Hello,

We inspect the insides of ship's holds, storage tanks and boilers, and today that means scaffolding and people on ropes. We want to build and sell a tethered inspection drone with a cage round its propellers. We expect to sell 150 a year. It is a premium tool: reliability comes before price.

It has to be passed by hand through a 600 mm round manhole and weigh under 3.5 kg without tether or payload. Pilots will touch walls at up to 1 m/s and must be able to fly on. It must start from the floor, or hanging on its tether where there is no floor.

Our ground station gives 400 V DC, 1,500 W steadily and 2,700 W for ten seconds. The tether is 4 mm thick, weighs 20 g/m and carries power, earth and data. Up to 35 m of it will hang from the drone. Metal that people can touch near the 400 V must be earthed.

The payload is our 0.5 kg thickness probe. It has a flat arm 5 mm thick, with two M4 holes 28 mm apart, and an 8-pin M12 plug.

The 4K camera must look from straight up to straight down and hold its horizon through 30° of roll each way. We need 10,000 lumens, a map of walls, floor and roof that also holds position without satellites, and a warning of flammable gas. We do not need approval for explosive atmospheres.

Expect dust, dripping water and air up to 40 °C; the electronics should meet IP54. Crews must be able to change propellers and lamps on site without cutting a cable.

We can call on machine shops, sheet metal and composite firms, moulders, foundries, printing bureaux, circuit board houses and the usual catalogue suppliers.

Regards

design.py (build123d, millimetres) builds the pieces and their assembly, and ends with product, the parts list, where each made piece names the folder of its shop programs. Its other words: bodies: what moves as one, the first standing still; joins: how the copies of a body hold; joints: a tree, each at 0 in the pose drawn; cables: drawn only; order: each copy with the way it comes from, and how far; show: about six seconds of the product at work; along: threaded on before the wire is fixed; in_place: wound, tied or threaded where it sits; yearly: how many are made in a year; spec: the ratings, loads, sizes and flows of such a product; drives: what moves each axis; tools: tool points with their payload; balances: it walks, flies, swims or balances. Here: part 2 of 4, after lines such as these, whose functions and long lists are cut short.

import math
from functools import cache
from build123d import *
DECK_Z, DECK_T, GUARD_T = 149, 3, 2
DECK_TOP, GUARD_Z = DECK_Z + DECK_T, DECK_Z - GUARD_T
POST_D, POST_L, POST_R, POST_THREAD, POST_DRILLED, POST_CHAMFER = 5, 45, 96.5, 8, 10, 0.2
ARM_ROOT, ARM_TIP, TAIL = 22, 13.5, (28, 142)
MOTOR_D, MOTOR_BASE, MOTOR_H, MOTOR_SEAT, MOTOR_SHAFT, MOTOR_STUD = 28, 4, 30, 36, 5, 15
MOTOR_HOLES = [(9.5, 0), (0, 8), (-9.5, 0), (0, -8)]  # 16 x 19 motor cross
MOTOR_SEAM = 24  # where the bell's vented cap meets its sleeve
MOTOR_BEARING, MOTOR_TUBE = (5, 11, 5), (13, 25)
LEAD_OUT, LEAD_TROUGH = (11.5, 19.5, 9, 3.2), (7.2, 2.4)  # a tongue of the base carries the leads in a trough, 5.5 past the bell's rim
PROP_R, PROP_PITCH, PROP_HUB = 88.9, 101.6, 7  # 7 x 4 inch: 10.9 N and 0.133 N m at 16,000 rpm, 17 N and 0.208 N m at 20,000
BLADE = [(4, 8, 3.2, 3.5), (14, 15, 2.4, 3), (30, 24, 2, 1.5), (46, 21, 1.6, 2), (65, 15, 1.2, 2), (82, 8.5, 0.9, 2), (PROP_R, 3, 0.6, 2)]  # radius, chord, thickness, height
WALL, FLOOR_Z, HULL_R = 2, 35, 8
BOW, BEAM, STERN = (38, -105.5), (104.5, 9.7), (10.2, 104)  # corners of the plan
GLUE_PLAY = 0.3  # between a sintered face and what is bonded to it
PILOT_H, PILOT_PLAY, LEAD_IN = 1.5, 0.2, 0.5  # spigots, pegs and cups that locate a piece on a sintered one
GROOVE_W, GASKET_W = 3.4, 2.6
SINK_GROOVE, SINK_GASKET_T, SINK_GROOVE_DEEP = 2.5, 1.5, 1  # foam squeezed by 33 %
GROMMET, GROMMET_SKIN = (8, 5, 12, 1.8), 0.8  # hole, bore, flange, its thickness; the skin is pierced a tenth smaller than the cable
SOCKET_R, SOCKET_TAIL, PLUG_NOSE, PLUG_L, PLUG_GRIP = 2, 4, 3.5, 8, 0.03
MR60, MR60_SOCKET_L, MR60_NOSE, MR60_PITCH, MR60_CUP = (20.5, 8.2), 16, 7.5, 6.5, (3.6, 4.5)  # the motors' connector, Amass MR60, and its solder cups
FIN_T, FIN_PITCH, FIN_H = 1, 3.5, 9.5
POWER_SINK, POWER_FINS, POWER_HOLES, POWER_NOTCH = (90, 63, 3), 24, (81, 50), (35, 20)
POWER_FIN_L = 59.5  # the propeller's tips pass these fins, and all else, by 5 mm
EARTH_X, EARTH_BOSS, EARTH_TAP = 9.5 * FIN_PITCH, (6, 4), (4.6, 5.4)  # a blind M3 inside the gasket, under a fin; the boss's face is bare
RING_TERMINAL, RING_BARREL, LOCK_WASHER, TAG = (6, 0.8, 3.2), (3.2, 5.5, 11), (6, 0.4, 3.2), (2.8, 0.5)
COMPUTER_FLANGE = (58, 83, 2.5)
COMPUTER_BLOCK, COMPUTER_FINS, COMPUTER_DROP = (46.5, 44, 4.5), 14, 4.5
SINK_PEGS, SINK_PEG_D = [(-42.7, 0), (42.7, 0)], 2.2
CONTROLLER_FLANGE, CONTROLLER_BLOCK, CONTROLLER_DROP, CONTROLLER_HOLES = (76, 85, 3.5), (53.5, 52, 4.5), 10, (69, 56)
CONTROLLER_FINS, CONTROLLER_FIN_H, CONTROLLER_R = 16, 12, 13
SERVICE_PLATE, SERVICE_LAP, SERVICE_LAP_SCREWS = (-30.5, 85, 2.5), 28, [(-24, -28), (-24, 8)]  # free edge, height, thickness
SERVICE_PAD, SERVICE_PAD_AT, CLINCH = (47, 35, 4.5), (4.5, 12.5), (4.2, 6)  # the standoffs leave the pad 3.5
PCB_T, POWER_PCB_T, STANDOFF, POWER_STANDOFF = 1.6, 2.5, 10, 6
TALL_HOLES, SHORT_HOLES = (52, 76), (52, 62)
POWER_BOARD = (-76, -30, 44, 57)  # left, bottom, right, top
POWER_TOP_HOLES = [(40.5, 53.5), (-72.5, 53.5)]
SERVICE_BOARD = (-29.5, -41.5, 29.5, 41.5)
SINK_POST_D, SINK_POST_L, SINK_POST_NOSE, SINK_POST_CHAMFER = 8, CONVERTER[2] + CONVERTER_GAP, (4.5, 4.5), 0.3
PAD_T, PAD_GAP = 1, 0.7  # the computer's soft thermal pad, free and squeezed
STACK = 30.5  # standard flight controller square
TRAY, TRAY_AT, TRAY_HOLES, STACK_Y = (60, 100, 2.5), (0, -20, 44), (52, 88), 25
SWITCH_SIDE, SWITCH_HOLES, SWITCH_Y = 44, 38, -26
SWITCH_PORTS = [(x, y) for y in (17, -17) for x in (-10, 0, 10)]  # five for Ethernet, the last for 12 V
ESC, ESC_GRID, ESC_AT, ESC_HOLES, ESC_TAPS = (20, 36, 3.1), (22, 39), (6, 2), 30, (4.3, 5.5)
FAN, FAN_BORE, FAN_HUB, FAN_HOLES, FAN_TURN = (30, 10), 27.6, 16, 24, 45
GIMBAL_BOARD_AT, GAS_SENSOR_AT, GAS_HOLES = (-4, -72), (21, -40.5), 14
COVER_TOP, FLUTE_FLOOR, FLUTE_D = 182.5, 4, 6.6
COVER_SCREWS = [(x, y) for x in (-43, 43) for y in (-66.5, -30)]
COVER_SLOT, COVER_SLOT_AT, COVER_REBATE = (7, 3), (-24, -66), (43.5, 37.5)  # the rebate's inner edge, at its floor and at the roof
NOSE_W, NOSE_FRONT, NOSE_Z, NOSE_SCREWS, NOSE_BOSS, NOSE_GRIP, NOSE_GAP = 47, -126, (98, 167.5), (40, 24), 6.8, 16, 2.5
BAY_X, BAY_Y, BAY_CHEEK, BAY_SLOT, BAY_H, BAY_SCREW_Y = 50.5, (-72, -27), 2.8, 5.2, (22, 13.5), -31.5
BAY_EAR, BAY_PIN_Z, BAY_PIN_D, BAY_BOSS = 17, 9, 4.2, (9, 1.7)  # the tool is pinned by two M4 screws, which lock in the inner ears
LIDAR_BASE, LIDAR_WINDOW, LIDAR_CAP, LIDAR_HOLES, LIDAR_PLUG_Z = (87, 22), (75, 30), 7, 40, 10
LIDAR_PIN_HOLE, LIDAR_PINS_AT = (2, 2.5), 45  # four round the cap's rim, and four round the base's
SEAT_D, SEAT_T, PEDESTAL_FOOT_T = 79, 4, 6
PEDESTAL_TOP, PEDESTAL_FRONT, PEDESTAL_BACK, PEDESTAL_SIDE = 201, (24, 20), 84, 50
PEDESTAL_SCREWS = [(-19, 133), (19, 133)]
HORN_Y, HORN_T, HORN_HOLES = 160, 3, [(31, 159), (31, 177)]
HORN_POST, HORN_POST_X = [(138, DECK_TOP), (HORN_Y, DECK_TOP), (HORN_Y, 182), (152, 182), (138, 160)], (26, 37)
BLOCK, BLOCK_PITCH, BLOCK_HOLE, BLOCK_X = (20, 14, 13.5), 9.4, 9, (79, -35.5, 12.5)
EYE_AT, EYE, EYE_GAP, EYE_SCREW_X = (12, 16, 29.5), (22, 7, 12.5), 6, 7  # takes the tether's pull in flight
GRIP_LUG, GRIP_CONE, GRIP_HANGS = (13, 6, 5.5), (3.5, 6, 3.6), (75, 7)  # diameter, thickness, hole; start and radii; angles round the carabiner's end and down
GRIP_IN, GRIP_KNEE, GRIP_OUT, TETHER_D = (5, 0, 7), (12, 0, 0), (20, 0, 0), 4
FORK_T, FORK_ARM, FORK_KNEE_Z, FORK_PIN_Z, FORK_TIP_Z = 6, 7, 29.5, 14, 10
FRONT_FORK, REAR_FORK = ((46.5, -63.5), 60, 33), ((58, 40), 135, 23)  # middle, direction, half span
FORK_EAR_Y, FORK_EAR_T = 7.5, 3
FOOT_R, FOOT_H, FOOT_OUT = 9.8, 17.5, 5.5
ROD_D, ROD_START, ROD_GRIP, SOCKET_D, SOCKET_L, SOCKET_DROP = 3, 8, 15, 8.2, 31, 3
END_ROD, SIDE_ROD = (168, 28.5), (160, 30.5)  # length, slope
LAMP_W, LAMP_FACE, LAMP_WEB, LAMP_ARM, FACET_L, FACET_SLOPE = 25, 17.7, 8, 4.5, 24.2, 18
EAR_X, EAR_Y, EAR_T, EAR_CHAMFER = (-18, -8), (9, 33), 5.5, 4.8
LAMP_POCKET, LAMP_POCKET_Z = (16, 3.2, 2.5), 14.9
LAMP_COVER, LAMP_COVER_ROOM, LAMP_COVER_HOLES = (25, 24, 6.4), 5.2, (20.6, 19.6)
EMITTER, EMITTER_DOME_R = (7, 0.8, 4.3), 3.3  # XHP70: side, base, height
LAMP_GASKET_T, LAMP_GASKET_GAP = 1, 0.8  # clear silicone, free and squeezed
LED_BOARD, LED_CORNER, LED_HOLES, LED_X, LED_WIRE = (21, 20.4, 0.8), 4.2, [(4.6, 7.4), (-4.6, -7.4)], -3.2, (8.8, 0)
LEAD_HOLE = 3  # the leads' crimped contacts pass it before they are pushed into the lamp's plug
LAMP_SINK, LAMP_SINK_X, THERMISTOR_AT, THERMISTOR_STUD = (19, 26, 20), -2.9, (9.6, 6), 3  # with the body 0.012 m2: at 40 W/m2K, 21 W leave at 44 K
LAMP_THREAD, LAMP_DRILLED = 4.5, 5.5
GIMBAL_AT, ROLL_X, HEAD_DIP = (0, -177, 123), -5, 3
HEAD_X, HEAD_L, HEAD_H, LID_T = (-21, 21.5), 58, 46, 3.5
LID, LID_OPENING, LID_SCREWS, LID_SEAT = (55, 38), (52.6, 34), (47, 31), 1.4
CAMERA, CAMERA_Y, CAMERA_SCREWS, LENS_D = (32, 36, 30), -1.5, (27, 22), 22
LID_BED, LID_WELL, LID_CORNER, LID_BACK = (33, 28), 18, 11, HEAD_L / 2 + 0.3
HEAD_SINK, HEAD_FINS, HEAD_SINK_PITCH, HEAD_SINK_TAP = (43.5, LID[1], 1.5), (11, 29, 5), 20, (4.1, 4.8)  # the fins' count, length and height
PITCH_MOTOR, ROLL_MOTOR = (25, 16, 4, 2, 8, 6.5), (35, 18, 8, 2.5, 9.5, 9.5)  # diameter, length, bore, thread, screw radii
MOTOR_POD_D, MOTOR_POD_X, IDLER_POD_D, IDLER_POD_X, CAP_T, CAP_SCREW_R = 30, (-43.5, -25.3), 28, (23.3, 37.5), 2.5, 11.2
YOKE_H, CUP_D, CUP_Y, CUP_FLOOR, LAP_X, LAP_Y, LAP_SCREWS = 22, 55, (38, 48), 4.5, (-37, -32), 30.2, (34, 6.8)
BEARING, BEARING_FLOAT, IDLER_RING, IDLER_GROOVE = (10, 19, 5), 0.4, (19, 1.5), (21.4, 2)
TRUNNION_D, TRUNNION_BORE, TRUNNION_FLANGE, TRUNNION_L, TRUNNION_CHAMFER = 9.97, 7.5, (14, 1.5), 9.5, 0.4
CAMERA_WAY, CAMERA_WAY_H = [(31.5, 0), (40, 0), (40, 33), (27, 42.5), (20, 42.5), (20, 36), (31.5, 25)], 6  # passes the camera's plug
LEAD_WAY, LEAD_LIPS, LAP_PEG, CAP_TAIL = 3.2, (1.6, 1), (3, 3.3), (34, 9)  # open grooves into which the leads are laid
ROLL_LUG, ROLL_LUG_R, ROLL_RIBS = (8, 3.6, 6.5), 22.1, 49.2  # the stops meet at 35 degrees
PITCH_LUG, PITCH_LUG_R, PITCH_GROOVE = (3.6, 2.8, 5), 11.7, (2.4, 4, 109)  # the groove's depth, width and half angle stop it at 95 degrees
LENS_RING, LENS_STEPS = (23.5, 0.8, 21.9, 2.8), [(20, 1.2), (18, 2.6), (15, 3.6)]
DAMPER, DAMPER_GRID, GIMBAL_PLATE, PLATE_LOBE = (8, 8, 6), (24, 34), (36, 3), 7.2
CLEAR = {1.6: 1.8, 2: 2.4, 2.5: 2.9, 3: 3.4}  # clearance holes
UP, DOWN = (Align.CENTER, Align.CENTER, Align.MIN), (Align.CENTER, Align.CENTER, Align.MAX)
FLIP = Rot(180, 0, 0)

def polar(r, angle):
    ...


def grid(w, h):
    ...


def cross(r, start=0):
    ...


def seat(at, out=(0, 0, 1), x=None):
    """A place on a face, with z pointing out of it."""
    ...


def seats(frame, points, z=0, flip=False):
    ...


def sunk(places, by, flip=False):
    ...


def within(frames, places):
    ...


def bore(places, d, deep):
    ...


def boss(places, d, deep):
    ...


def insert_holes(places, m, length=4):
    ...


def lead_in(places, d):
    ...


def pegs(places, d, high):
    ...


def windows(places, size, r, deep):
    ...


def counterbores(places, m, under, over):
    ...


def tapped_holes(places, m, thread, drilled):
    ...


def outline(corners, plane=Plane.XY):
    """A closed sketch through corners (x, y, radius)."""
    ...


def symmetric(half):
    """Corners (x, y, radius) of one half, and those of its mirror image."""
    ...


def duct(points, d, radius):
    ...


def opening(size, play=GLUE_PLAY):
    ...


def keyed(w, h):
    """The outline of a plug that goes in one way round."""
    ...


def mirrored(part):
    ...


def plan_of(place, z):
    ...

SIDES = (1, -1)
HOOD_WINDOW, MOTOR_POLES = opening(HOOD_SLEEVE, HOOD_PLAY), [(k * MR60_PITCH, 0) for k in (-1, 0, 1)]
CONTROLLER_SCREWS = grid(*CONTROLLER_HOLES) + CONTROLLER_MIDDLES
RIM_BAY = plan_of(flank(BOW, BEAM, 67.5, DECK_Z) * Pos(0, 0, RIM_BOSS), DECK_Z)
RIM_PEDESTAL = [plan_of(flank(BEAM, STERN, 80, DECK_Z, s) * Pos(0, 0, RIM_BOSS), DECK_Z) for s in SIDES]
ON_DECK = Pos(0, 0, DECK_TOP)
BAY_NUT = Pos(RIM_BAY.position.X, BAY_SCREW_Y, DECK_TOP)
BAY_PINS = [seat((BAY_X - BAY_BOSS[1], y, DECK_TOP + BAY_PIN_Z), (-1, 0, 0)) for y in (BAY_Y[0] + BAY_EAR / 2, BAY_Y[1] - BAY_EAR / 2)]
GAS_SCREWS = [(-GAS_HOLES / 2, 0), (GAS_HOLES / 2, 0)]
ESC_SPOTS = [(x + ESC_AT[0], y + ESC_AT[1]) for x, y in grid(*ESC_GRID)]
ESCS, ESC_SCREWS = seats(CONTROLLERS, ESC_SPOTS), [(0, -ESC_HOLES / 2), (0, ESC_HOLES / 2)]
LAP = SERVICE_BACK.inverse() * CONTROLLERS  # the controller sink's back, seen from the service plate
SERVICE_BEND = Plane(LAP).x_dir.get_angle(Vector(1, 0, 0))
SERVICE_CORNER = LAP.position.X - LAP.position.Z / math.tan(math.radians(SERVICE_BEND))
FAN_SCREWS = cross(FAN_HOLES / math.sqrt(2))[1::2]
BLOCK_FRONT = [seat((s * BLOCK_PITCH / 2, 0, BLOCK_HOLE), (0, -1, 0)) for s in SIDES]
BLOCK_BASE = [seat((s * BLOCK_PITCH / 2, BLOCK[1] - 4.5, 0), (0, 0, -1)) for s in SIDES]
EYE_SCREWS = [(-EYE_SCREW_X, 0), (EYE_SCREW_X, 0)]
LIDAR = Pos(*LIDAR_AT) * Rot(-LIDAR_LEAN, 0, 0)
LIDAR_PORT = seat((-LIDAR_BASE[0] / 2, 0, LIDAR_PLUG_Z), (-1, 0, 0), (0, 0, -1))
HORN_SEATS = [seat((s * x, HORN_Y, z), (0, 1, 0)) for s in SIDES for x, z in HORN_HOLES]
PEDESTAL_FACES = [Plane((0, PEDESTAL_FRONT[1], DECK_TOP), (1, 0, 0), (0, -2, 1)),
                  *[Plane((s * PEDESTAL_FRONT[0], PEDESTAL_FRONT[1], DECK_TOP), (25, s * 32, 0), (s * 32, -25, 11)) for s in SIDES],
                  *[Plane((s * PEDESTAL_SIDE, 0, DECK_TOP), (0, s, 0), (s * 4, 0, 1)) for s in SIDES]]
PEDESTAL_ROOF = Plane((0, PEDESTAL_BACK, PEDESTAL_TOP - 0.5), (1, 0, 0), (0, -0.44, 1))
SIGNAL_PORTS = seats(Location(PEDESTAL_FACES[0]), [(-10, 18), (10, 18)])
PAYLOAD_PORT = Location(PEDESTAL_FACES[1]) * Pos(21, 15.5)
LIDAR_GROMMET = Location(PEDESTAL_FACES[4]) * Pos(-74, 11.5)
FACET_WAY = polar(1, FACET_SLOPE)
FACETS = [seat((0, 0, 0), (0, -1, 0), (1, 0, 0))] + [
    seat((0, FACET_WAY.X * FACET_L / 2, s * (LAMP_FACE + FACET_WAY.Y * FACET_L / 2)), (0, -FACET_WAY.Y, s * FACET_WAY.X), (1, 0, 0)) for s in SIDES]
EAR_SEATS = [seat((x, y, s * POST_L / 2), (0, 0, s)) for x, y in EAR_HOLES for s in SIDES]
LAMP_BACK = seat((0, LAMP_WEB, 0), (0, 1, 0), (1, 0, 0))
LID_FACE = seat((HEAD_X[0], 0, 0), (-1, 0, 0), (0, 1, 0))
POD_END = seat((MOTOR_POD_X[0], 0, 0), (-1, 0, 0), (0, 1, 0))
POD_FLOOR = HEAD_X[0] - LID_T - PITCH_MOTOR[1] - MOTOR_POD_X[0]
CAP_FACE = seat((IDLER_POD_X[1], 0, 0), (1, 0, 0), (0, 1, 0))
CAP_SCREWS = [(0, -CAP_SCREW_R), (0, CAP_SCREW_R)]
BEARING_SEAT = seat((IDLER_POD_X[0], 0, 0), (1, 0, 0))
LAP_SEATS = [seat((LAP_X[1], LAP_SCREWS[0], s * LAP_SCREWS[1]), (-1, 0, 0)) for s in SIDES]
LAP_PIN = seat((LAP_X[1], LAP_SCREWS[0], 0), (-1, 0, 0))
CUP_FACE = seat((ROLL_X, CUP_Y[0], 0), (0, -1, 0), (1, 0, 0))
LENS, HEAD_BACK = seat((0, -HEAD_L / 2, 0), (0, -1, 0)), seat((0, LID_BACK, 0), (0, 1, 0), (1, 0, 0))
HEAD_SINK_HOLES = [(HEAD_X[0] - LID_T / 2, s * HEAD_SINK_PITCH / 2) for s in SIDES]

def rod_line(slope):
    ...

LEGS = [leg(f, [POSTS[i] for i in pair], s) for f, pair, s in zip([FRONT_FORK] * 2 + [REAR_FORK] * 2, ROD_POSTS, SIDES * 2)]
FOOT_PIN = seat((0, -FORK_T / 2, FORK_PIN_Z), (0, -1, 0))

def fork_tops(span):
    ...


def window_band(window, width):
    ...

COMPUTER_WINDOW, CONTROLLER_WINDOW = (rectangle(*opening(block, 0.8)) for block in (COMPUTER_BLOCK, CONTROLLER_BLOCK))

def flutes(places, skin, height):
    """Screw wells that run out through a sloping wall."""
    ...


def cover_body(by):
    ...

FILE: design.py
def cover_rebates(by):
    """Along each front corner, where the screw's well opens forward."""
    (low, high), floor = (x - by for x in COVER_REBATE), DECK_TOP + FLUTE_FLOOR - by
    with BuildPart() as rebates:
        with BuildSketch(Plane.XZ.offset(-COVER_SCREWS[0][1] - by)):
            Polygon((low, floor), (BAY_X, floor), (BAY_X, COVER_TOP), (high, COVER_TOP), align=None)
            mirror(about=Plane.YZ)
        extrude(amount=15)
    return rebates.part


def make_top_cover():
    skin = cover_body(0)
    with BuildPart() as cover:
        add(skin)
        add(cover_body(WALL), mode=Mode.SUBTRACT)
        add(cover_rebates(1.5) & skin)
        flutes(seats(ON_DECK, COVER_SCREWS), skin, COVER_TOP - DECK_TOP)
        add(cover_rebates(0), mode=Mode.SUBTRACT)
        with BuildSketch(Plane.XZ.offset(-BOW[1])):  # the cover lifts off the gimbal's leads
            with Locations((ROLL_X, DECK_TOP)):
                RectangleRounded(12, 26, 2)
        extrude(amount=-4, mode=Mode.SUBTRACT)
        with BuildSketch(Plane.XZ.offset(23)):  # the gas sensor's vent
            with Locations((GAS_SENSOR_AT[0], 168)), GridLocations(1, 4, 1, 4):
                SlotOverall(18, 1.8)
        extrude(amount=5, mode=Mode.SUBTRACT)
        windows([Pos(*COVER_SLOT_AT, COVER_TOP) * FLIP], COVER_SLOT, 0.8, WALL / 2)
    return cover.part


def make_nose_block():
    deep, high, rise = BOW[1] - NOSE_FRONT, NOSE_Z[1] - NOSE_Z[0], sum(NOSE_Z) / 2 - GIMBAL_AT[2]
    with BuildPart() as nose:
        with BuildSketch():
            with Locations((0, rise)):
                RectangleRounded(NOSE_W, high, 3.5)
        extrude(amount=deep)
        fillet(nose.edges().group_by(Axis.Z)[-1], 1)
        with BuildSketch():
            with Locations((0, rise)):
                RectangleRounded(NOSE_W - 2 * WALL, high - 2 * WALL, 1.5)
        extrude(amount=deep - WALL, mode=Mode.SUBTRACT)
        boss(seats(Pos(), grid(*NOSE_SCREWS), deep - 1), NOSE_BOSS, deep - 1)
        counterbores(seats(Pos(), grid(*NOSE_SCREWS), NOSE_GRIP), 2.5, NOSE_GRIP, deep - NOSE_GRIP)  # behind the yoke's cup
        bore([Pos(0, 0, deep)], ROLL_MOTOR[0] + 2 * NOSE_GAP, deep)
        with Locations((0, -ROLL_LUG_R, deep)):
            Box(*ROLL_LUG, align=UP)
    return nose.part


def pedestal_body(by):
    with BuildPart() as body:
        with Locations((0, 0, DECK_TOP)):
            Box(2 * PEDESTAL_SIDE + 10, PEDESTAL_BACK - by, PEDESTAL_TOP - DECK_TOP - by, align=(Align.CENTER, Align.MIN, Align.MIN))
        for face in [*PEDESTAL_FACES, PEDESTAL_ROOF]:
            split(bisect_by=face.offset(-by), keep=Keep.BOTTOM)
        if not by:
            fillet(body.edges().filter_by(lambda e: e.center().Z > DECK_TOP + 1), 1.5)
        with BuildPart() as tube:
            boss([LIDAR * Pos(0, 0, -SEAT_T)], LIDAR_WINDOW[0] - 2 * by, 100)
            split(bisect_by=Plane.XY.offset(DECK_TOP))
            split(bisect_by=Plane.XZ.offset(-PEDESTAL_BACK + 30 - by), keep=Keep.BOTTOM)
    return body.part


def make_lidar_pedestal():
    skin = pedestal_body(0)
    with BuildPart() as pedestal:
        add(skin)
        boss([LIDAR], SEAT_D, SEAT_T)
        with BuildSketch(Plane.XY.offset(DECK_TOP)):  # the foot that carries the horns
            add(outline(symmetric([(TAIL[0], 100, 0), (TAIL[0], 128, 0), (HORN_POST_X[1], HORN_POST[0][0], 0), (HORN_POST_X[1], HORN_Y, 0)])))
        extrude(amount=PEDESTAL_FOOT_T)
        with BuildSketch(*[Plane.YZ.offset(s * sum(HORN_POST_X) / 2) for s in SIDES]):
            Polygon(*HORN_POST, align=None)
        extrude(amount=(HORN_POST_X[1] - HORN_POST_X[0]) / 2, both=True)
        boss(seats(ON_DECK, PEDESTAL_SCREWS, 7.5), 9, 7)
        add(pedestal_body(WALL), mode=Mode.SUBTRACT)
        flutes(sunk(RIM_PEDESTAL, -DECK_T), skin, PEDESTAL_TOP - DECK_TOP)
        insert_holes(seats(ON_DECK, PEDESTAL_SCREWS, flip=True), 3, 5)
        insert_holes(HORN_SEATS, 3, 5)
        bore(seats(LIDAR, grid(LIDAR_HOLES, LIDAR_HOLES)), CLEAR[3], SEAT_T)
        bore(SIGNAL_PORTS, 10.3, WALL)
        bore([PAYLOAD_PORT], 16.3, WALL)
        bore([LIDAR_GROMMET], GROMMET[0], WALL)
    return pedestal.part


def make_payload_bay():
    middle, length = sum(BAY_Y) / 2, BAY_Y[1] - BAY_Y[0]
    with BuildPart() as bay:
        with Locations((BAY_X, middle, DECK_TOP)):
            Box(2 * BAY_CHEEK + BAY_SLOT, length, FLUTE_FLOOR, align=(Align.MIN, Align.CENTER, Align.MIN))
        extrude(outline([(BAY_X + 2, -49, 0), (70, -49, 4), (70, BAY_Y[1], 4), (BAY_X + 2, BAY_Y[1], 0)], Plane.XY.offset(DECK_TOP)), FLUTE_FLOOR, (0, 0, 1))
        for x, high in zip((BAY_X, BAY_X + BAY_CHEEK + BAY_SLOT), BAY_H):
            for y in (BAY_Y[0], BAY_Y[1] - BAY_EAR):
                extrude(outline([(y, DECK_TOP, 0), (y + BAY_EAR, DECK_TOP, 0), (y + BAY_EAR, DECK_TOP + high, 4), (y, DECK_TOP + high, 4)],
                                Plane.YZ.offset(x)), BAY_CHEEK, (1, 0, 0))
        boss(BAY_PINS, *BAY_BOSS)
        bore(BAY_PINS, BAY_PIN_D, BAY_BOSS[1] + 2 * BAY_CHEEK + BAY_SLOT)
        bore(BAY_PINS, 5, 4)  # the insert is drawn against the step
        bore([plan_of(RIM_BAY, DECK_TOP + FLUTE_FLOOR)], CLEAR[3], FLUTE_FLOOR)
        with Locations(plan_of(BAY_NUT, DECK_TOP + FLUTE_FLOOR)):  # flush, under the head of the tool's rear screw
            CounterSinkHole(CLEAR[3] / 2, 1.12 * 3, FLUTE_FLOOR, 90)
    return bay.part


def make_hanger_block():
    with BuildPart() as block:
        Box(*BLOCK, align=(Align.CENTER, Align.MIN, Align.MIN))
        chamfer(block.edges().filter_by(Axis.X).group_by(Axis.Z)[-1].sort_by(Axis.Y)[-1], 4)
        insert_holes(BLOCK_FRONT, 3)
        insert_holes(BLOCK_BASE, 3, 5)
    return block.part


def make_tether_eye():
    with BuildPart() as eye:
        Box(*EYE, align=DOWN)
        fillet(eye.edges().filter_by(Axis.Y).group_by(Axis.Z)[0], 5.5)
        with BuildSketch(Plane.XZ):
            SlotCenterToCenter(2 * (FLOOR_Z - EYE_AT[2]), EYE_GAP, rotation=90)
        extrude(amount=EYE[1], both=True, mode=Mode.SUBTRACT)
        insert_holes(seats(Pos(), EYE_SCREWS), 3, 5)
    return eye.part


def make_tether_grip():
    """The pull runs along x, from the carabiner's hole to the tether's exit; the unloaded tail to the plug leaves at the side."""
    (d, t, hole), (start, root, tip) = GRIP_LUG, GRIP_CONE
    way = duct([GRIP_OUT, GRIP_KNEE, tuple(Vector(GRIP_IN) * 2 - Vector(GRIP_KNEE))], TETHER_D + GLUE_PLAY, 3 * TETHER_D)
    with BuildPart() as grip:
        with BuildSketch(Plane.XZ):
            SlotCenterPoint((start / 2, 0), (0, 0), d)
        extrude(amount=t / 2, both=True)
        with Locations(seat((start, 0, 0), (1, 0, 0))):
            Cone(root, tip, GRIP_OUT[0] - start, align=UP)
        add(way, mode=Mode.SUBTRACT)  # the tether's aramid braid is potted in here
        bore([seat((0, t / 2, 0), (0, 1, 0))], hole, t)
    return grip.part


# ---------------------------------------------------------------- legs
def fork(span):
    inner = span - FORK_ARM
    arms = symmetric([(4, FORK_TIP_Z, 2), (span, FORK_KNEE_Z, 5), (span, FLOOR_Z, 0)])
    opening = symmetric([(0, FORK_PIN_Z + 3.5, 3), (inner, FORK_KNEE_Z + 1.5, 1.5), (inner, FLOOR_Z - 2, 0.8)])
    with BuildPart() as part:
        extrude(outline(arms, Plane.XZ), FORK_T / 2, both=True)
        extrude(outline(opening, Plane.XZ), FORK_T / 2, both=True, mode=Mode.SUBTRACT)
        with BuildSketch(Plane.XY.offset(FLOOR_Z)):
            with Locations(*[(top.position.X, FORK_EAR_Y / 2 + 0.5) for top in fork_tops(span)]):
                SlotCenterToCenter(FORK_EAR_Y - 1, FORK_ARM - 1, rotation=90)
        extrude(amount=-FORK_EAR_T)
        bore(fork_tops(span), CLEAR[2.5], FORK_EAR_T)
        bore([FOOT_PIN], 3.5, FORK_T)
    return part.part


def make_front_fork():
    return fork(FRONT_FORK[2])


def make_rear_fork():
    return fork(REAR_FORK[2])


def foot(number):
    _, place, lines = LEGS[number]
    rods = [(place.inverse() * line, ROD_START + length, slope) for (_, line), (length, slope) in zip(lines, (END_ROD, SIDE_ROD))]
    with BuildPart() as shoe:
        with BuildSketch(Plane.XZ):
            add(outline([(0, 0, 0), (FOOT_R, 0, 4), (FOOT_R, FOOT_H, 4), (0, FOOT_H, 0)]))
        revolve(axis=Axis.Z)
        split(bisect_by=Plane((0, -1, 0), z_dir=(0, 0.6, 1)))
        for line, end, slope in rods:
            root = (Vector(line.position.X, line.position.Y).length - 0.7 * FOOT_R) / math.cos(math.radians(slope))
            boss([line * Pos(0, 0, root)], SOCKET_D - 1.6, root - end + ROD_GRIP)
        for line, end, _ in rods:
            bore([line * Pos(0, 0, end)], ROD_D + GLUE_PLAY, ROD_GRIP + 1)
        with Locations((0, FOOT_OUT - FORK_T / 2, FORK_TIP_Z)):  # the fork's tip stands in this rebate
            Box(3 * FOOT_R, FOOT_R, FOOT_H, align=(Align.CENTER, Align.MIN, Align.MIN), mode=Mode.SUBTRACT)
        counterbores(sunk([Pos(0, FOOT_OUT) * FOOT_PIN], -6), 2.5, 6, 10)
    return shoe.part


def make_front_foot_left():
    return foot(0)


def make_front_foot_right():
    return mirrored(foot(0))


def make_rear_foot_left():
    return foot(2)


def make_rear_foot_right():
    return mirrored(foot(2))


def socket(slope):
    line = rod_line(slope)
    with BuildPart() as part:
        Cylinder(SOCKET_D / 2 + 0.3, 7.4, align=DOWN)
        fillet(part.edges().sort_by(Axis.Z)[0], 1.2)
        with Locations(line):
            Cone(SOCKET_D / 2, SOCKET_D / 2 - 0.3, SOCKET_L, align=UP)
        split(bisect_by=Plane.XY, keep=Keep.BOTTOM)
        bore([line * Pos(0, 0, SOCKET_L)], ROD_D + GLUE_PLAY, SOCKET_L - ROD_START)
        counterbores([Pos(0, 0, -SOCKET_DROP) * FLIP], 2.5, SOCKET_DROP, 8)
    return part.part


def make_end_socket():
    return socket(END_ROD[1])


def make_side_socket():
    return socket(SIDE_ROD[1])


# ---------------------------------------------------------------- heat sinks and tray
def fins(count, length, root, high=FIN_H):
    """Fins along y, both ends sloped at 45 degrees."""
    with BuildPart() as comb:
        with BuildSketch(*[Plane.YZ.offset((k - (count - 1) / 2) * FIN_PITCH) for k in range(count)]):
            with Locations((0, root)):
                Trapezoid(length, high, 45, align=(Align.CENTER, Align.MIN))
        extrude(amount=FIN_T / 2, both=True)
    return comb.part


def make_power_sink():
    w, h, t = POWER_SINK
    with BuildPart() as sink:
        with BuildSketch():
            RectangleRounded(w, h, 4)
        extrude(amount=t)
        add(fins(POWER_FINS, POWER_FIN_L, t))
        with Locations(*seats(Pos(), grid(w, h), t)):  # room for the screws' heads
            Box(w - 2 * POWER_NOTCH[0], h - 2 * POWER_NOTCH[1], FIN_H, align=UP, mode=Mode.SUBTRACT)
        bore(seats(Pos(), grid(*POWER_HOLES), t), CLEAR[2.5], t)
        bore(seats(Pos(), SINK_PEGS, t), SINK_PEG_D + PILOT_PLAY, t)
        earth = seats(Pos(), [(-EARTH_X, 0)], -EARTH_BOSS[1], True)
        boss(earth, *EARTH_BOSS)
        tapped_holes(earth, 3, *EARTH_TAP)
    return sink.part


def make_sink_post():
    with BuildPart() as post:
        Cylinder(SINK_POST_NOSE[0] / 2, SINK_POST_NOSE[1], align=UP)
        chamfer(post.edges().sort_by(Axis.Z)[0], SINK_POST_CHAMFER)
        boss([Pos(0, 0, SINK_POST_L)], SINK_POST_D, SINK_POST_L - SINK_POST_NOSE[1])
        bore([Pos(0, 0, SINK_POST_L)], 2.5, SINK_POST_L)
    return post.part


def window_sink(flange, block, drop, window, count=COMPUTER_FINS, high=FIN_H, corner=3):
    """A flange for the inside of the hull, with a gasket groove round the finned block that stands in the window."""
    w, h, t = flange
    with BuildPart() as sink:
        with BuildSketch():
            RectangleRounded(w, h, corner)
        extrude(amount=t)
        with Locations((0, -drop, t)):
            Box(*block, align=UP)
            add(fins(count, block[1], block[2], high))
        extrude(Pos(0, -drop, t) * window_band(window, GROOVE_W), SINK_GROOVE_DEEP, (0, 0, -1), mode=Mode.SUBTRACT)
    return sink.part


def make_computer_sink():
    with BuildPart() as sink:
        add(window_sink(COMPUTER_FLANGE, COMPUTER_BLOCK, COMPUTER_DROP, COMPUTER_WINDOW))
        bore(seats(Pos(), grid(*TALL_HOLES), COMPUTER_FLANGE[2]), CLEAR[2.5], COMPUTER_FLANGE[2])
    return sink.part


CONTROLLER_TAPS = [(-x - u, y + v) for x, y in ESC_SPOTS for u, v in ESC_SCREWS] + [(-x, y) for x, y in SERVICE_LAP_SCREWS]  # seen from the fins
BLIND_TAPS = [(x, y) for x, y in CONTROLLER_TAPS if abs(y + CONTROLLER_DROP) < CONTROLLER_BLOCK[1] / 2]
THROUGH_TAPS = [p for p in CONTROLLER_TAPS if p not in BLIND_TAPS] + CONTROLLER_SCREWS


def make_controller_sink():
    with BuildPart() as sink:
        add(window_sink(CONTROLLER_FLANGE, CONTROLLER_BLOCK, CONTROLLER_DROP, CONTROLLER_WINDOW, CONTROLLER_FINS, CONTROLLER_FIN_H, CONTROLLER_R))
        tapped_holes(seats(Pos(), BLIND_TAPS, flip=True), 2.5, *ESC_TAPS)
        bore(seats(Pos(), THROUGH_TAPS, flip=True), 2.5, CONTROLLER_FLANGE[2])
    return sink.part


def make_service_plate():
    """It lies on the wall behind the service board, and is bent round the hull's corner onto the controller sink's back."""
    (edge, high, t), way = SERVICE_PLATE, polar(1, SERVICE_BEND)
    end = Vector(SERVICE_CORNER, 0) + way * SERVICE_LAP
    inner_end, inner_corner = end + way.rotate(Axis.Z, 90) * t, SERVICE_CORNER - t * math.tan(math.radians(SERVICE_BEND / 2))
    with BuildPart() as plate:
        extrude(outline([(edge, 0, 0), (SERVICE_CORNER, 0, 2 * t), (end.X, end.Y, 0), (inner_end.X, inner_end.Y, 0), (inner_corner, t, t), (edge, t, 0)],
                        Plane.XZ), high / 2, both=True)
        fillet(plate.edges().filter_by(lambda e: abs(e.length - t) < 0.01), 2)
        bore(seats(Pos(), grid(*TALL_HOLES), t), CLINCH[0], t)
        bore(seats(LAP, SERVICE_LAP_SCREWS, t), CLEAR[2.5], t)
    return plate.part


TRAY_TAPS = [(x, y + STACK_Y) for x, y in FAN_SCREWS]


def make_tray():
    w, h, t = TRAY
    with BuildPart() as tray:
        with BuildSketch():
            RectangleRounded(w, h, 4)
            with Locations((0, STACK_Y)):
                Circle(FAN_BORE / 2, mode=Mode.SUBTRACT)
            with Locations(*grid(*TRAY_HOLES), *[(x, y + at) for at, side in ((STACK_Y, STACK), (SWITCH_Y, SWITCH_HOLES)) for x, y in grid(side, side)]):
                Circle(CLEAR[2.5] / 2, mode=Mode.SUBTRACT)
            with Locations(*TRAY_TAPS):
                Circle(2.5 / 2, mode=Mode.SUBTRACT)
        extrude(amount=t)
    return tray.part


# ---------------------------------------------------------------- lamps
def lamp_profile():
    """The C of the lamp body, in y and z."""
    end = Vector(0, LAMP_FACE) + FACET_WAY * FACET_L
    heel = end + FACET_WAY.rotate(Axis.Z, -90) * LAMP_ARM
    half = [(0, LAMP_FACE, 0), (end.X, end.Y, 0), (heel.X, heel.Y, 0), (LAMP_WEB, heel.Y - (heel.X - LAMP_WEB) * FACET_WAY.Y / FACET_WAY.X, 3.2)]
    return half + [(y, -z, r) for y, z, r in half[::-1]]

def ear_profile(side):
    top, rise = POST_L / 2, FACET_WAY.Y / FACET_WAY.X
    corners = [(EAR_Y[1], top - EAR_T, 0), (EAR_Y[1], top, 0), ((top - LAMP_FACE) / rise, top, 0),
               (EAR_Y[0], LAMP_FACE + EAR_Y[0] * rise, 0), (EAR_Y[0], top - EAR_T, 0)]
    return [(y, side * z, r) for y, z, r in corners]


def make_lamp_body():
    with BuildPart() as lamp:
        extrude(outline(lamp_profile(), Plane.YZ), LAMP_W / 2, both=True)
        for side in SIDES:
            with BuildSketch(Plane.YZ.offset(EAR_X[0])):
                Polygon(*[c[:2] for c in ear_profile(side)], align=None)
            extrude(amount=EAR_X[1] - EAR_X[0], dir=(1, 0, 0))
        chamfer(lamp.edges().filter_by(Axis.Z).group_by(Axis.Y)[-1].group_by(Axis.X)[0], EAR_CHAMFER)
        with BuildSketch(Plane.XZ):
            with Locations((0, LAMP_POCKET_Z), (0, -LAMP_POCKET_Z)):
                SlotOverall(*LAMP_POCKET[:2])
        extrude(amount=-LAMP_POCKET[2], mode=Mode.SUBTRACT)
        tapped_holes(within(FACETS, seats(Pos(), grid(*LAMP_COVER_HOLES))), 1.6, LAMP_THREAD, LAMP_DRILLED)
        tapped_holes(within(FACETS, seats(Pos(), LED_HOLES)), 2, LAMP_THREAD, LAMP_DRILLED)
        bore(within(FACETS, [Pos(*LED_WIRE)]), LEAD_HOLE, LAMP_WEB + 1)
        bore(EAR_SEATS, 2.5, EAR_T)
        tapped_holes([LAMP_BACK * Pos(*THERMISTOR_AT)], 3, LAMP_THREAD, LAMP_DRILLED)
    return lamp.part


def octagon(w, h, corner, r):
    quarter = [(w / 2, h / 2 - corner), (w / 2 - corner, h / 2)]
    return [(sx * x, sy * y, r) for sx, sy in ((1, 1), (-1, 1), (-1, -1), (1, -1)) for x, y in quarter[::sx * sy]]


def round_led_board(t, room):
    with BuildPart() as cover:
        with BuildSketch():
            RectangleRounded(*LAMP_COVER[:2], 2.2)
        extrude(amount=t)
        extrude(outline(octagon(LED_BOARD[0] + 0.6, LED_BOARD[1] + 0.6, LED_CORNER + 0.2, 2.2)), room, (0, 0, 1), mode=Mode.SUBTRACT)
        bore(seats(Pos(), grid(*LAMP_COVER_HOLES), t), CLEAR[1.6], t)
    return cover.part


def make_lamp_cover():
    return round_led_board(LAMP_COVER[2], LAMP_COVER_ROOM)


def make_lamp_gasket():
    return round_led_board(LAMP_GASKET_T, LAMP_GASKET_T)


def make_led_board():
    w, h, t = LED_BOARD
    with BuildPart() as board:
        with BuildSketch():
            Polygon(*[c[:2] for c in octagon(w, h, LED_CORNER, 0)], align=None)
            with Locations((LED_WIRE[0] + 2, LED_WIRE[1])):
                SlotCenterToCenter(4, LEAD_HOLE, mode=Mode.SUBTRACT)
            with Locations(*LED_HOLES):
                Circle(1.1, mode=Mode.SUBTRACT)
        extrude(amount=t)
    return board.part


# ---------------------------------------------------------------- gimbal
def make_yoke():
    back, floor, (lips, lip_t) = CUP_Y[1] - 3, CUP_Y[0] + CUP_FLOOR, LEAD_LIPS
    groove_x = MOTOR_POD_X[1] - LEAD_WAY - 1.2
    with BuildPart() as yoke:
        boss([CUP_FACE], CUP_D, CUP_Y[1] - CUP_Y[0])
        extrude(outline([(LAP_X[1], LAP_Y, 0), (MOTOR_POD_X[1], LAP_Y, 0), (MOTOR_POD_X[1], CUP_Y[0], 0), (IDLER_POD_X[0], CUP_Y[0], 0), (IDLER_POD_X[0], 0, 0),
                         (IDLER_POD_X[1], 0, 0), (IDLER_POD_X[1], back, 9), (LAP_X[1], back, 2)]), YOKE_H / 2, both=True)
        boss([CAP_FACE], IDLER_POD_D, IDLER_POD_X[1] - IDLER_POD_X[0])

        # Cup: the roll rotor's pilot, the ribs and the lug of the stops
        bore(sunk([CUP_FACE], CUP_FLOOR), CUP_D - 3.6, CUP_Y[1] - floor)
        pilot = sunk([CUP_FACE], CUP_FLOOR + PILOT_H, True)
        boss(pilot, ROLL_MOTOR[0] + 3, PILOT_H)
        bore(pilot, ROLL_MOTOR[0] + PILOT_PLAY, PILOT_H)
        lead_in(pilot, ROLL_MOTOR[0] + PILOT_PLAY)
        with Locations(*[CUP_FACE * Rot(0, 0, s * ROLL_RIBS) * Pos(0, -23.2, -CUP_FLOOR) for s in SIDES]):
            Box(2, 6.4, CUP_Y[1] - floor - 0.5, align=DOWN)
        with Locations((IDLER_POD_X[0] - PITCH_LUG[0] / 2, PITCH_LUG_R, 0)):
            Box(*PITCH_LUG)

        # Idler pod: the bearing's seat with its O-ring's groove, and room for the camera lead's slack turns
        bore([CAP_FACE], BEARING[1] - 2, IDLER_POD_X[1] - IDLER_POD_X[0])
        bore([BEARING_SEAT * FLIP], BEARING[1] + 2 * BEARING_FLOAT, BEARING[2] + BEARING_FLOAT)
        bore(sunk([BEARING_SEAT * FLIP], (BEARING[2] - IDLER_GROOVE[1]) / 2), *IDLER_GROOVE)
        lead_in([BEARING_SEAT * FLIP], BEARING[1] + 2 * BEARING_FLOAT - 0.4)

        # Ways of the leads: along the idler arm under the cap's tail, then from the front, between lips, to the hollow shaft
        extrude(outline([(*p, 0) for p in CAMERA_WAY]), CAMERA_WAY_H / 2, both=True, mode=Mode.SUBTRACT)
        for y0, high in ((CUP_Y[0] + lip_t, LEAD_WAY), (CUP_Y[0], lips)):
            with Locations((groove_x, y0, 0)):
                Box(IDLER_POD_X[0] - groove_x, floor - y0, high, align=(Align.MIN, Align.MIN, Align.CENTER), mode=Mode.SUBTRACT)
        with Locations((groove_x, LAP_Y, 0)):
            Box(2 * LEAD_WAY + 1, floor - LAP_Y, LEAD_WAY, align=(Align.MIN, Align.MIN, Align.CENTER), mode=Mode.SUBTRACT)
        bore([CUP_FACE], ROLL_MOTOR[2], CUP_FLOOR)

        counterbores(seats(CUP_FACE, cross(ROLL_MOTOR[5], 45), -2.5), 2.5, CUP_FLOOR - 2.5, 2.5)
        insert_holes(LAP_SEATS, 2.5)
        pegs([LAP_PIN], LAP_PEG[0], LAP_PEG[0])
        insert_holes(seats(CAP_FACE, CAP_SCREWS), 2)
    return yoke.part


def make_motor_pod():
    (x0, x1), shoulder = MOTOR_POD_X, LAP_Y - PILOT_PLAY / 2
    with BuildPart() as pod:
        boss([POD_END], MOTOR_POD_D, x1 - x0)
        fillet(pod.edges().filter_by(GeomType.CIRCLE).sort_by(Axis.X)[0], 1)
        extrude(outline([(x0 + 2, 0, 0), (x1, 0, 0), (x1, shoulder, 0), (LAP_X[1], shoulder, 0), (LAP_X[1], CUP_Y[0] - 0.3, 0),
                         (LAP_X[0], CUP_Y[0] - 0.3, 1), (LAP_X[0], 22, 3), (x0 + 2, 15, 3)]), YOKE_H / 2, both=True)
        bore(sunk([POD_END], POD_FLOOR), PITCH_MOTOR[0] + PILOT_PLAY, x1 - x0)  # the stator's pilot
        bore(sunk([POD_END], POD_FLOOR + PILOT_H), PITCH_MOTOR[0] + 1.6, x1 - x0)
        lead_in(sunk([POD_END], POD_FLOOR + PILOT_H, True), PITCH_MOTOR[0] + PILOT_PLAY)
        # The slot is open toward the head, so the pod slides over the motor with its lead
        extrude(outline([(x1, 0, 0), (x1, shoulder, 0), (x1 - 5.2, shoulder, 0), (-38.2, 16, 0), (-38.2, 0, 0)]), LEAD_WAY / 2, both=True, mode=Mode.SUBTRACT)
        counterbores(seats(POD_END, cross(PITCH_MOTOR[4]), -1), 2, POD_FLOOR - 1, 1)
        counterbores(sunk(LAP_SEATS, -2.5), 2.5, 2.5, 3)
        bore([LAP_PIN * FLIP], LAP_PEG[1], LAP_PEG[0] + 0.5)
    return pod.part


def make_pod_cap():
    with BuildPart() as cap:
        Cylinder(IDLER_POD_D / 2, CAP_T, align=UP)
        fillet(cap.edges().sort_by(Axis.Z)[-1], 0.6)
        Box(*CAP_TAIL, CAP_T - 1, align=(Align.MIN, Align.CENTER, Align.MIN))  # covers the camera's lead
        Cylinder(BEARING[1] / 2 - 1.2, 1.2, align=DOWN)
        counterbores(seats(Pos(), CAP_SCREWS, CAP_T - 1), 2, CAP_T - 1, 1)
    return cap.part


def make_camera_head():
    wide, middle = HEAD_X[1] - HEAD_X[0], sum(HEAD_X) / 2
    side, (deep, width, half) = seat((HEAD_X[1], 0, 0), (1, 0, 0)), PITCH_GROOVE
    with BuildPart() as head:
        with BuildSketch(Plane.XZ):
            with Locations((middle, 0)):
                RectangleRounded(wide, HEAD_H, 2.5)
        extrude(amount=HEAD_L / 2, both=True)
        fillet(head.edges().group_by(Axis.Y)[0] + head.edges().group_by(Axis.Y)[-1], 1)
        with Locations((middle, 0, 0)):
            Box(wide - 2 * WALL, HEAD_L - 2 * WALL, HEAD_H - 2 * WALL, mode=Mode.SUBTRACT)
        with Locations(LID_FACE):
            Box(*LID_OPENING, WALL, align=DOWN, mode=Mode.SUBTRACT)
        with Locations(*seats(LID_FACE, grid(LID_SCREWS[0] + 1.5, LID_SCREWS[1] + 3))):
            Box(7.5, 9, 7, align=DOWN)
        insert_holes(seats(LID_FACE, grid(*LID_SCREWS)), 2)
        bore([LENS], LENS_RING[2] + GLUE_PLAY, WALL)
        boss([side], 2 * PITCH_LUG_R + width + 3, deep + 1.5)
        bore(sunk([side], WALL), TRUNNION_FLANGE[0] + 2, deep)
        bore([side], BEARING[0], WALL)  # reamed
        with BuildSketch(Plane.XY.rotated((-half, 0, 0))):
            with Locations((HEAD_X[1] - deep / 2, PITCH_LUG_R)):
                Rectangle(deep, width)
        revolve(axis=Axis.X, revolution_arc=2 * half, mode=Mode.SUBTRACT)
    return head.part


CAMERA_HOLES = [(x + CAMERA_Y, y) for x, y in grid(*CAMERA_SCREWS)]
CAMERA_GAP = -CAMERA[0] / 2 - HEAD_X[0]


LID_OUTLINE = [(-LID[0] / 2, -LID[1] / 2, 3.5), (LID_BACK, -LID[1] / 2, 1), (LID_BACK, LID[1] / 2, 1), (-LID[0] / 2, LID[1] / 2, 3.5)]
LID_SPIGOT, LID_PEG = octagon(*opening(LID_OPENING, -PILOT_PLAY), LID_CORNER, 2), (PITCH_MOTOR[2] - PILOT_PLAY / 2, 2 * PILOT_H)
LID_TAPS = seats(LID_FACE.inverse() * HEAD_BACK, HEAD_SINK_HOLES)


def make_head_lid():
    """A spigot centres it in the head and a peg the motor's hollow shaft on it; the camera lies on the bed, round a well for the rotor's screws."""
    with BuildPart() as lid:
        extrude(outline(LID_OUTLINE), LID_T, (0, 0, 1))
        extrude(outline(LID_SPIGOT), PILOT_H, (0, 0, -1))
        with BuildSketch():
            with Locations((CAMERA_Y, 0)):
                RectangleRounded(*LID_BED, 3)
        extrude(amount=-CAMERA_GAP)
        bore([Pos()], LID_WELL, CAMERA_GAP)
        pegs([Pos(0, 0, LID_T)], *LID_PEG)
        counterbores(seats(Pos(), CAMERA_HOLES + grid(*LID_SCREWS), LID_SEAT), 2, LID_SEAT + CAMERA_GAP, LID_T)
        bore(seats(Pos(), cross(PITCH_MOTOR[5], 45), LID_T), CLEAR[2], LID_T)
        tapped_holes(LID_TAPS, 1.6, *HEAD_SINK_TAP)
    return lid.part


def make_head_sink():
    (w, h, t), (count, length, high) = HEAD_SINK, HEAD_FINS
    with BuildPart() as sink:
        with BuildSketch():
            with Locations((HEAD_X[0] - LID_T + w / 2, 0)):
                RectangleRounded(w, h, 1)
        extrude(amount=t)
        add(fins(count, length, t, high))
        bore(seats(Pos(), HEAD_SINK_HOLES, t), CLEAR[1.6], t)
    return sink.part


def make_trunnion():
    with BuildPart() as pin:
        Cylinder(TRUNNION_D / 2, TRUNNION_L, align=UP)
        chamfer(pin.edges().sort_by(Axis.Z)[-1], TRUNNION_CHAMFER)
        Cylinder(TRUNNION_FLANGE[0] / 2, TRUNNION_FLANGE[1], align=DOWN)
        bore([Pos(0, 0, TRUNNION_L)], TRUNNION_BORE, TRUNNION_L + TRUNNION_FLANGE[1])
    return pin.part


def make_lens_ring():
    d, proud, spigot, deep = LENS_RING
    with BuildPart() as ring:
        Cylinder(d / 2, proud, align=UP)
        Cylinder(spigot / 2, deep, align=DOWN)
        for step, depth in LENS_STEPS:
            bore([Pos(0, 0, proud)], step, depth)
    return ring.part


# ---------------------------------------------------------------- boards made here
def bare_board(left, bottom, right, top, holes, t=PCB_T):
    with BuildPart() as board:
        with BuildSketch():
            with Locations(((left + right) / 2, (bottom + top) / 2)):
                RectangleRounded(right - left, top - bottom, 2)
            with Locations(*holes):
                Circle(1.45, mode=Mode.SUBTRACT)
        extrude(amount=t)
    return board.part


def make_power_board():
    return bare_board(*POWER_BOARD, grid(*POWER_HOLES) + POWER_TOP_HOLES, POWER_PCB_T)


def make_service_board():
    return bare_board(*SERVICE_BOARD, grid(*TALL_HOLES))


# ---------------------------------------------------------------- bought units
def make_motor_base():
    with BuildPart() as base:
        with BuildSketch():
            Circle(MOTOR_D / 2 - 0.5)
            with PolarLocations(MOTOR_D / 2, 4, 45):
                Circle(4.5, mode=Mode.SUBTRACT)
        extrude(amount=MOTOR_BASE)
        Cylinder(MOTOR_TUBE[0] / 2, MOTOR_TUBE[1], align=UP)
        start, end, wide, high = LEAD_OUT
        with Locations(((start + end) / 2, 0)):
            Box(end - start, wide, high, align=UP)
            Box(end - start, *LEAD_TROUGH, align=UP, mode=Mode.SUBTRACT)
        bore(seats(Pos(), MOTOR_HOLES, MOTOR_BASE), 3, MOTOR_BASE)
        bore([Pos(0, 0, MOTOR_H)], MOTOR_BEARING[1] - 2, MOTOR_H)
        bore([Pos(0, 0, MOTOR_TUBE[1]), FLIP], *MOTOR_BEARING[1:])
    return base.part


def make_motor_windings():
    with BuildPart() as stator:
        with BuildSketch(Plane.XY.offset(MOTOR_BASE + 1.5)):
            Circle(11)
            Circle(MOTOR_TUBE[0] / 2, mode=Mode.SUBTRACT)
            with PolarLocations(10, 12):
                Rectangle(4.5, 1.2, mode=Mode.SUBTRACT)
        extrude(amount=18)
    return stator.part


def make_motor_bell():
    r = MOTOR_D / 2
    with BuildPart() as bell:
        with BuildSketch(Plane.XZ):
            Polygon((0, 1), (MOTOR_SHAFT / 2, 1), (MOTOR_SHAFT / 2, MOTOR_H - 4.5), (5, MOTOR_H - 4.5), (5, MOTOR_H - 2), (11.3, MOTOR_H - 2),
                    (11.3, MOTOR_BASE + 0.5), (r, MOTOR_BASE + 0.5), (r, MOTOR_SEAM - 0.3), (r - 0.3, MOTOR_SEAM), (r, MOTOR_SEAM + 0.3),
                    (r, MOTOR_H - 5.5), (r - 1.5, MOTOR_H), (6.5, MOTOR_H), (6.5, MOTOR_SEAT), (MOTOR_SHAFT / 2, MOTOR_SEAT),
                    (MOTOR_SHAFT / 2, MOTOR_SEAT + MOTOR_STUD), (0, MOTOR_SEAT + MOTOR_STUD), align=None)
        revolve(axis=Axis.Z)
        with Locations((0, 0, MOTOR_H - 2.8)), PolarLocations(r - 2, 6):
            Cylinder(1.9, 6, rotation=(0, 90, 0), mode=Mode.SUBTRACT)
        with Locations((0, 0, MOTOR_BASE)), PolarLocations(r - 2.5, 14):  # gaps between the magnets
            Box(2.4, 1, 20, align=UP, mode=Mode.SUBTRACT)
    return bell.part


@cache
def make_propeller_ccw():
    with BuildPart() as blade:
        for r, chord, thick, high in BLADE:
            twist = min(math.atan(PROP_PITCH / (2 * math.pi * r)), math.radians(30))
            with BuildSketch(Plane((r, 0, high), (0, math.cos(twist), math.sin(twist)), (1, 0, 0))):
                with BuildLine():
                    ThreePointArc((chord / 2, 0), (0, 0.75 * thick), (-chord / 2, 0))
                    ThreePointArc((-chord / 2, 0), (0, -0.25 * thick), (chord / 2, 0))
                make_face()
        loft()
    with BuildPart() as prop:
        Cylinder(6.5, PROP_HUB, align=UP)
        with PolarLocations(0, 2):
            add(blade.part)
        bore([Pos(0, 0, PROP_HUB)], MOTOR_SHAFT + 0.05, PROP_HUB)
    return prop.part


def make_propeller_cw():
    return mirrored(make_propeller_ccw())


def gimbal_stator(d, length, hollow, m, base_r, _):
    with BuildPart() as stator:
        Cylinder(d / 2, 5.5, align=UP)
        Cylinder(d / 2 - 2.3, length - 4.3, align=UP)
        bore([Pos(0, 0, length)], hollow + 2.1, length)
        bore(seats(Pos(), cross(base_r), flip=True), m, 4)
    return stator.part


def gimbal_rotor(d, length, hollow, m, _, top_r):
    with BuildPart() as rotor:
        boss([Pos(0, 0, length)], d, length - 6)
        bore([Pos(0, 0, length - 4)], d - 4, length)
        boss([Pos(0, 0, length)], hollow + 2, length - 0.5)
        bore([Pos(0, 0, length)], hollow, length)
        bore(seats(Pos(), cross(top_r, 45), length), m, 3.6)
    return rotor.part


def lidar_pin_holes(r, z):
    bore([seat((x, y, z), (x, y, 0)) for x, y in cross(r, LIDAR_PINS_AT)], *LIDAR_PIN_HOLE)


def make_lidar_base():
    d, high = LIDAR_BASE
    with BuildPart() as base:
        with BuildSketch(Plane.XZ):
            Polygon((0, 0), (d / 2, 0), (d / 2, 8), (d / 2 - 1.5, 15), (d / 2 - 4.5, high), (0, high), align=None)
        revolve(axis=Axis.Z)
        bore([Pos(polar(d / 2 + 0.3, middle + 11 * k)) * Pos(0, 0, high) for middle in (90, 270) for k in range(-6, 7)], 7.2, high)
        lidar_pin_holes(d / 2 - 3, high - 2)
        boss([LIDAR_PORT * Pos(0, 0, 7)], 8, 10)
        bore([Pos(0, 0, high)], 20.1, 10)
        bore(seats(Pos(), grid(LIDAR_HOLES, LIDAR_HOLES), flip=True), 3, 6)
    return base.part


def make_lidar_window():
    with BuildPart() as window:
        with BuildSketch(Plane.XY.offset(LIDAR_BASE[1])):
            Circle(LIDAR_WINDOW[0] / 2)
            Circle(LIDAR_WINDOW[0] / 2 - 2, mode=Mode.SUBTRACT)
        extrude(amount=LIDAR_WINDOW[1])
    return window.part


def make_lidar_cap():
    with BuildPart() as cap:
        boss([Pos(0, 0, LIDAR_BASE[1] + LIDAR_WINDOW[1] + LIDAR_CAP)], LIDAR_WINDOW[0] + 0.6, LIDAR_CAP)
        chamfer(cap.edges().sort_by(Axis.Z)[-1], 0.8)
        lidar_pin_holes(LIDAR_WINDOW[0] / 2 + 0.3, LIDAR_BASE[1] + LIDAR_WINDOW[1] + LIDAR_CAP / 2)
    return cap.part


def make_lidar_turret():
    top = LIDAR_BASE[1] + LIDAR_WINDOW[1] - 0.5
    with BuildPart() as turret:
        boss([Pos(0, 0, top)], 64, LIDAR_WINDOW[1] - 1)
        boss([Pos(0, 0, top)], 20, LIDAR_WINDOW[1] + 9)
        bore([seat((s * 12, -32, top - 14), (0, -1, 0)) for s in SIDES], 20, 10)  # sending and receiving lenses
    return turret.part


def make_lidar_plug_ring():
    with BuildPart() as ring:
        boss([Pos(0, 0, 13.5)], 10.5, 12)
        bore([Pos(0, 0, 7.5)], 8, 6)
    return ring.part


def make_lidar_plug():
    with BuildPart() as plug:
        boss([Pos(0, 0, 40)], 13, 26.5)
        boss([seat((22, 0, 33), (1, 0, 0))], 15, 27)
        fillet(plug.edges().sort_by(Axis.X)[-1], 3)
        split(bisect_by=Plane((0, 0, 0), z_dir=(1, 1, 0)).offset(-6))
    return plug.part


def make_camera():
    with BuildPart() as camera:
        with Locations((0, CAMERA_Y, 0)):
            Box(*CAMERA)
        boss(sunk([LENS], 3.3), LENS_D - 1, 10)
        for d, deep in ((13, 1), (9, 2), (5, 3)):
            bore(sunk([LENS], 3.3), d, deep)
        bore(seats(LID_FACE, CAMERA_HOLES, -CAMERA_GAP), 2, 5)
    return camera.part


def slab(w, h, t):
    with BuildPart() as part:
        Box(w, h, t, align=UP)
    return part.part


def disc(d, t, hole=0):
    with BuildPart() as part:
        Cylinder(d / 2, t, align=UP)
        if hole:
            bore([Pos(0, 0, t)], hole, t)
    return part.part


def module(w, h, holes, parts, t=PCB_T):
    """A bought circuit board with its chips and keyed sockets, each (x, y, width, length, height); a negative height hangs below."""
    with BuildPart() as board:
        with BuildSketch():
            RectangleRounded(w, h, 2)
            with Locations(*holes):
                Circle(1.4, mode=Mode.SUBTRACT)
        extrude(amount=t)
        for x, y, a, b, high in parts:
            with Locations((x, y, t if high > 0 else high)):
                Box(a, b, abs(high), align=UP)
    return board.part


def make_motor_controller():
    return module(*ESC[:2], ESC_SCREWS, [(0, 0, 16, 12, 2), (0, 9, 17, 4, 5), (0, -9, 17, 4, 5)], ESC[2])


def make_flight_controller():
    return module(38, 38, grid(STACK, STACK), [(0, 0, 14, 14, 2), (0, 16, 18, 4.5, 4), (0, -16, 18, 4.5, 4), (16, 0, 4.5, 18, 4), (-16, 0, 4.5, 18, 4)])


def make_gimbal_controller():
    return module(37, 37, grid(STACK, STACK), [(0, -2, 12, 12, 1.5), (0, 15, 20, 5, 4.5), (-15, 0, 5, 16, 4.5), (15, 0, 5, 16, 4.5)])


def make_modem():
    return module(59, 69, grid(*SHORT_HOLES), [(0, -4, 40, 34, 4), (-14, 21, 14, 13, 9), (10, 24, 16, 12, 6), (0, -28, 16, 6, 6)])


def make_ethernet_switch():
    return module(SWITCH_SIDE, SWITCH_SIDE, grid(SWITCH_HOLES, SWITCH_HOLES), [(0, 0, 14, 14, 2), *[(*at, 8, 4, 5) for at in SWITCH_PORTS]])


def make_computer_carrier():
    return module(58, 83, grid(*TALL_HOLES), [(19, 0, 6, 68, -4.8), (0, 33, 36, 8, 6), (0, -33, 24, 8, 6), (-8, 0, 22, 42, 3), (18, 8, 14, 15, 2)])


def make_computer_module():
    with BuildPart() as som:  # 70 x 45 module with a 260-pin edge
        with Locations((0, 0, -4.8)):
            Box(45, 69.6, 1.2, align=DOWN)
            Box(28, 28, STANDOFF - 4.8 - PAD_GAP, align=DOWN)
    return som.part


def make_gas_sensor():
    with BuildPart() as sensor:
        Box(24, 24, 7, align=UP)
        Cylinder(10, 22, align=UP)
        bore([Pos(0, 0, 22)], 15, 0.6)
        bore(seats(Pos(), GAS_SCREWS, flip=True), 2.5, 4.5)
    return sensor.part


def make_fan_frame():
    side, t = FAN
    with BuildPart() as frame:
        with BuildSketch():
            RectangleRounded(side, side, 2.5)
            Circle(FAN_BORE / 2, mode=Mode.SUBTRACT)
        extrude(amount=t)
        Cylinder(FAN_HUB / 2, 1.8, align=UP)
        with PolarLocations(FAN_BORE / 2 - 3, 3, -90):
            Box(7, 3.4, 1.8, align=UP)
        bore(seats(Pos(), grid(FAN_HOLES, FAN_HOLES), t), 3.2, t)
    return frame.part


def make_fan_rotor():
    with BuildPart() as rotor:
        boss([Pos(0, 0, FAN[1] - 0.5)], FAN_HUB, FAN[1] - 2.3)
        with Locations((0, 0, FAN[1] / 2 + 0.6)), PolarLocations(FAN_HUB / 2 + 1.8, 7):
            Box(6, 7, 0.7, rotation=(45, 0, 0))
    return rotor.part


def make_lamp_sink():
    w, h, high = LAMP_SINK
    with BuildPart() as sink:
        Box(w, h, 1.4, align=UP)
        with GridLocations(1, (h - 0.8) / 9, 1, 10):
            Box(w, 0.8, high, align=UP)
    return sink.part


def make_emitter():
    side, base, high = EMITTER
    with BuildPart() as emitter:
        with BuildSketch(Plane.XZ):
            add(outline([(0, base, 0), (EMITTER_DOME_R, base, 0), (EMITTER_DOME_R, high, EMITTER_DOME_R - 0.1), (0, high, 0)]))
        revolve(axis=Axis.Z)
        Box(side, side, base, rotation=(0, 0, 45), align=UP)
    return emitter.part


def make_idler_ring():  # squeezed a little by its groove and the bearing
    with BuildPart() as ring:
        Torus((IDLER_GROOVE[0] + BEARING[1]) / 4, IDLER_RING[1] / 2)
    return ring.part


def make_thermistor():
    with BuildPart() as probe:
        add(hexagon(5, 3, 0))
        Cylinder(3 / 2, THERMISTOR_STUD, align=DOWN)
    return probe.part


def make_earth_tag():
    wide, t = TAG
    with BuildPart() as tag:
        Cylinder(4.8 / 2, t, align=UP)
        with BuildSketch(Plane.XZ):
            Polygon((0, 0), (3.5, 0), (8.8, 5.3), (8.45, 5.65), (3.3, t), (0, t), align=None)
        extrude(amount=wide / 2, both=True)
        bore([Pos(0, 0, t)], 2.7, t)
    return tag.part


def make_earth_terminal():
    (d, t, hole), (barrel, start, end) = RING_TERMINAL, RING_BARREL
    with BuildPart() as ring:
        Cylinder(d / 2, t, align=UP)
        Box(start + 1, barrel - 0.6, t, align=(Align.MIN, Align.CENTER, Align.MIN))
        mouth = [seat((end, 0, barrel / 2 + 0.1), (1, 0, 0))]
        boss(mouth, barrel, end - start)
        bore(mouth, barrel - 1.3, 1)
        bore([Pos(0, 0, t)], hole, t)
    return ring.part


def make_damper():
    d, high, stud = DAMPER
    with BuildPart() as damper:
        Cylinder(d / 2, high, align=UP)
        Cylinder(2.5 / 2, stud, align=DOWN)
        with Locations((0, 0, high / 2)):
            Torus(d / 2 + 1.5, 2.5, mode=Mode.SUBTRACT)
        bore([Pos(0, 0, high)], 2.5, 4)
    return damper.part


def panel_socket(thread, flange, front, spigot, hollow, deep, tail):
    with BuildPart() as receptacle:
        Cylinder(flange / 2, 3, align=UP)
        Cylinder(spigot / 2, front, align=UP)
        Cylinder(thread / 2, tail, align=DOWN)
        bore([Pos(0, 0, front)], hollow, deep)
    return receptacle.part


def plug_nose(size, grip=0):
    """The keyed outline that a flat plug and its socket share."""
    return keyed(size[0] - 2.4 + 2 * grip, size[1] - 2.2 + 2 * grip)


def make_motor_socket():
    with BuildPart() as receptacle:
        extrude(keyed(*MR60), MR60_SOCKET_L, (0, 0, -1))
        chamfer(receptacle.edges().group_by(Axis.Z)[0], 0.3)
        extrude(plug_nose(MR60, 0.1), MR60_NOSE + 0.5, (0, 0, -1), mode=Mode.SUBTRACT)
        boss(seats(Pos(), MOTOR_POLES, -MR60_SOCKET_L), *MR60_CUP)
    return receptacle.part


def make_motor_plug():
    with BuildPart() as plug:
        extrude(keyed(*MR60), PLUG_L, (0, 0, 1))
        extrude(plug_nose(MR60), MR60_NOSE, (0, 0, -1))
        chamfer(plug.edges().group_by(Axis.Z)[0], LEAD_IN)
        boss(seats(Pos(), MOTOR_POLES, PLUG_L, True), *MR60_CUP)
    return plug.part
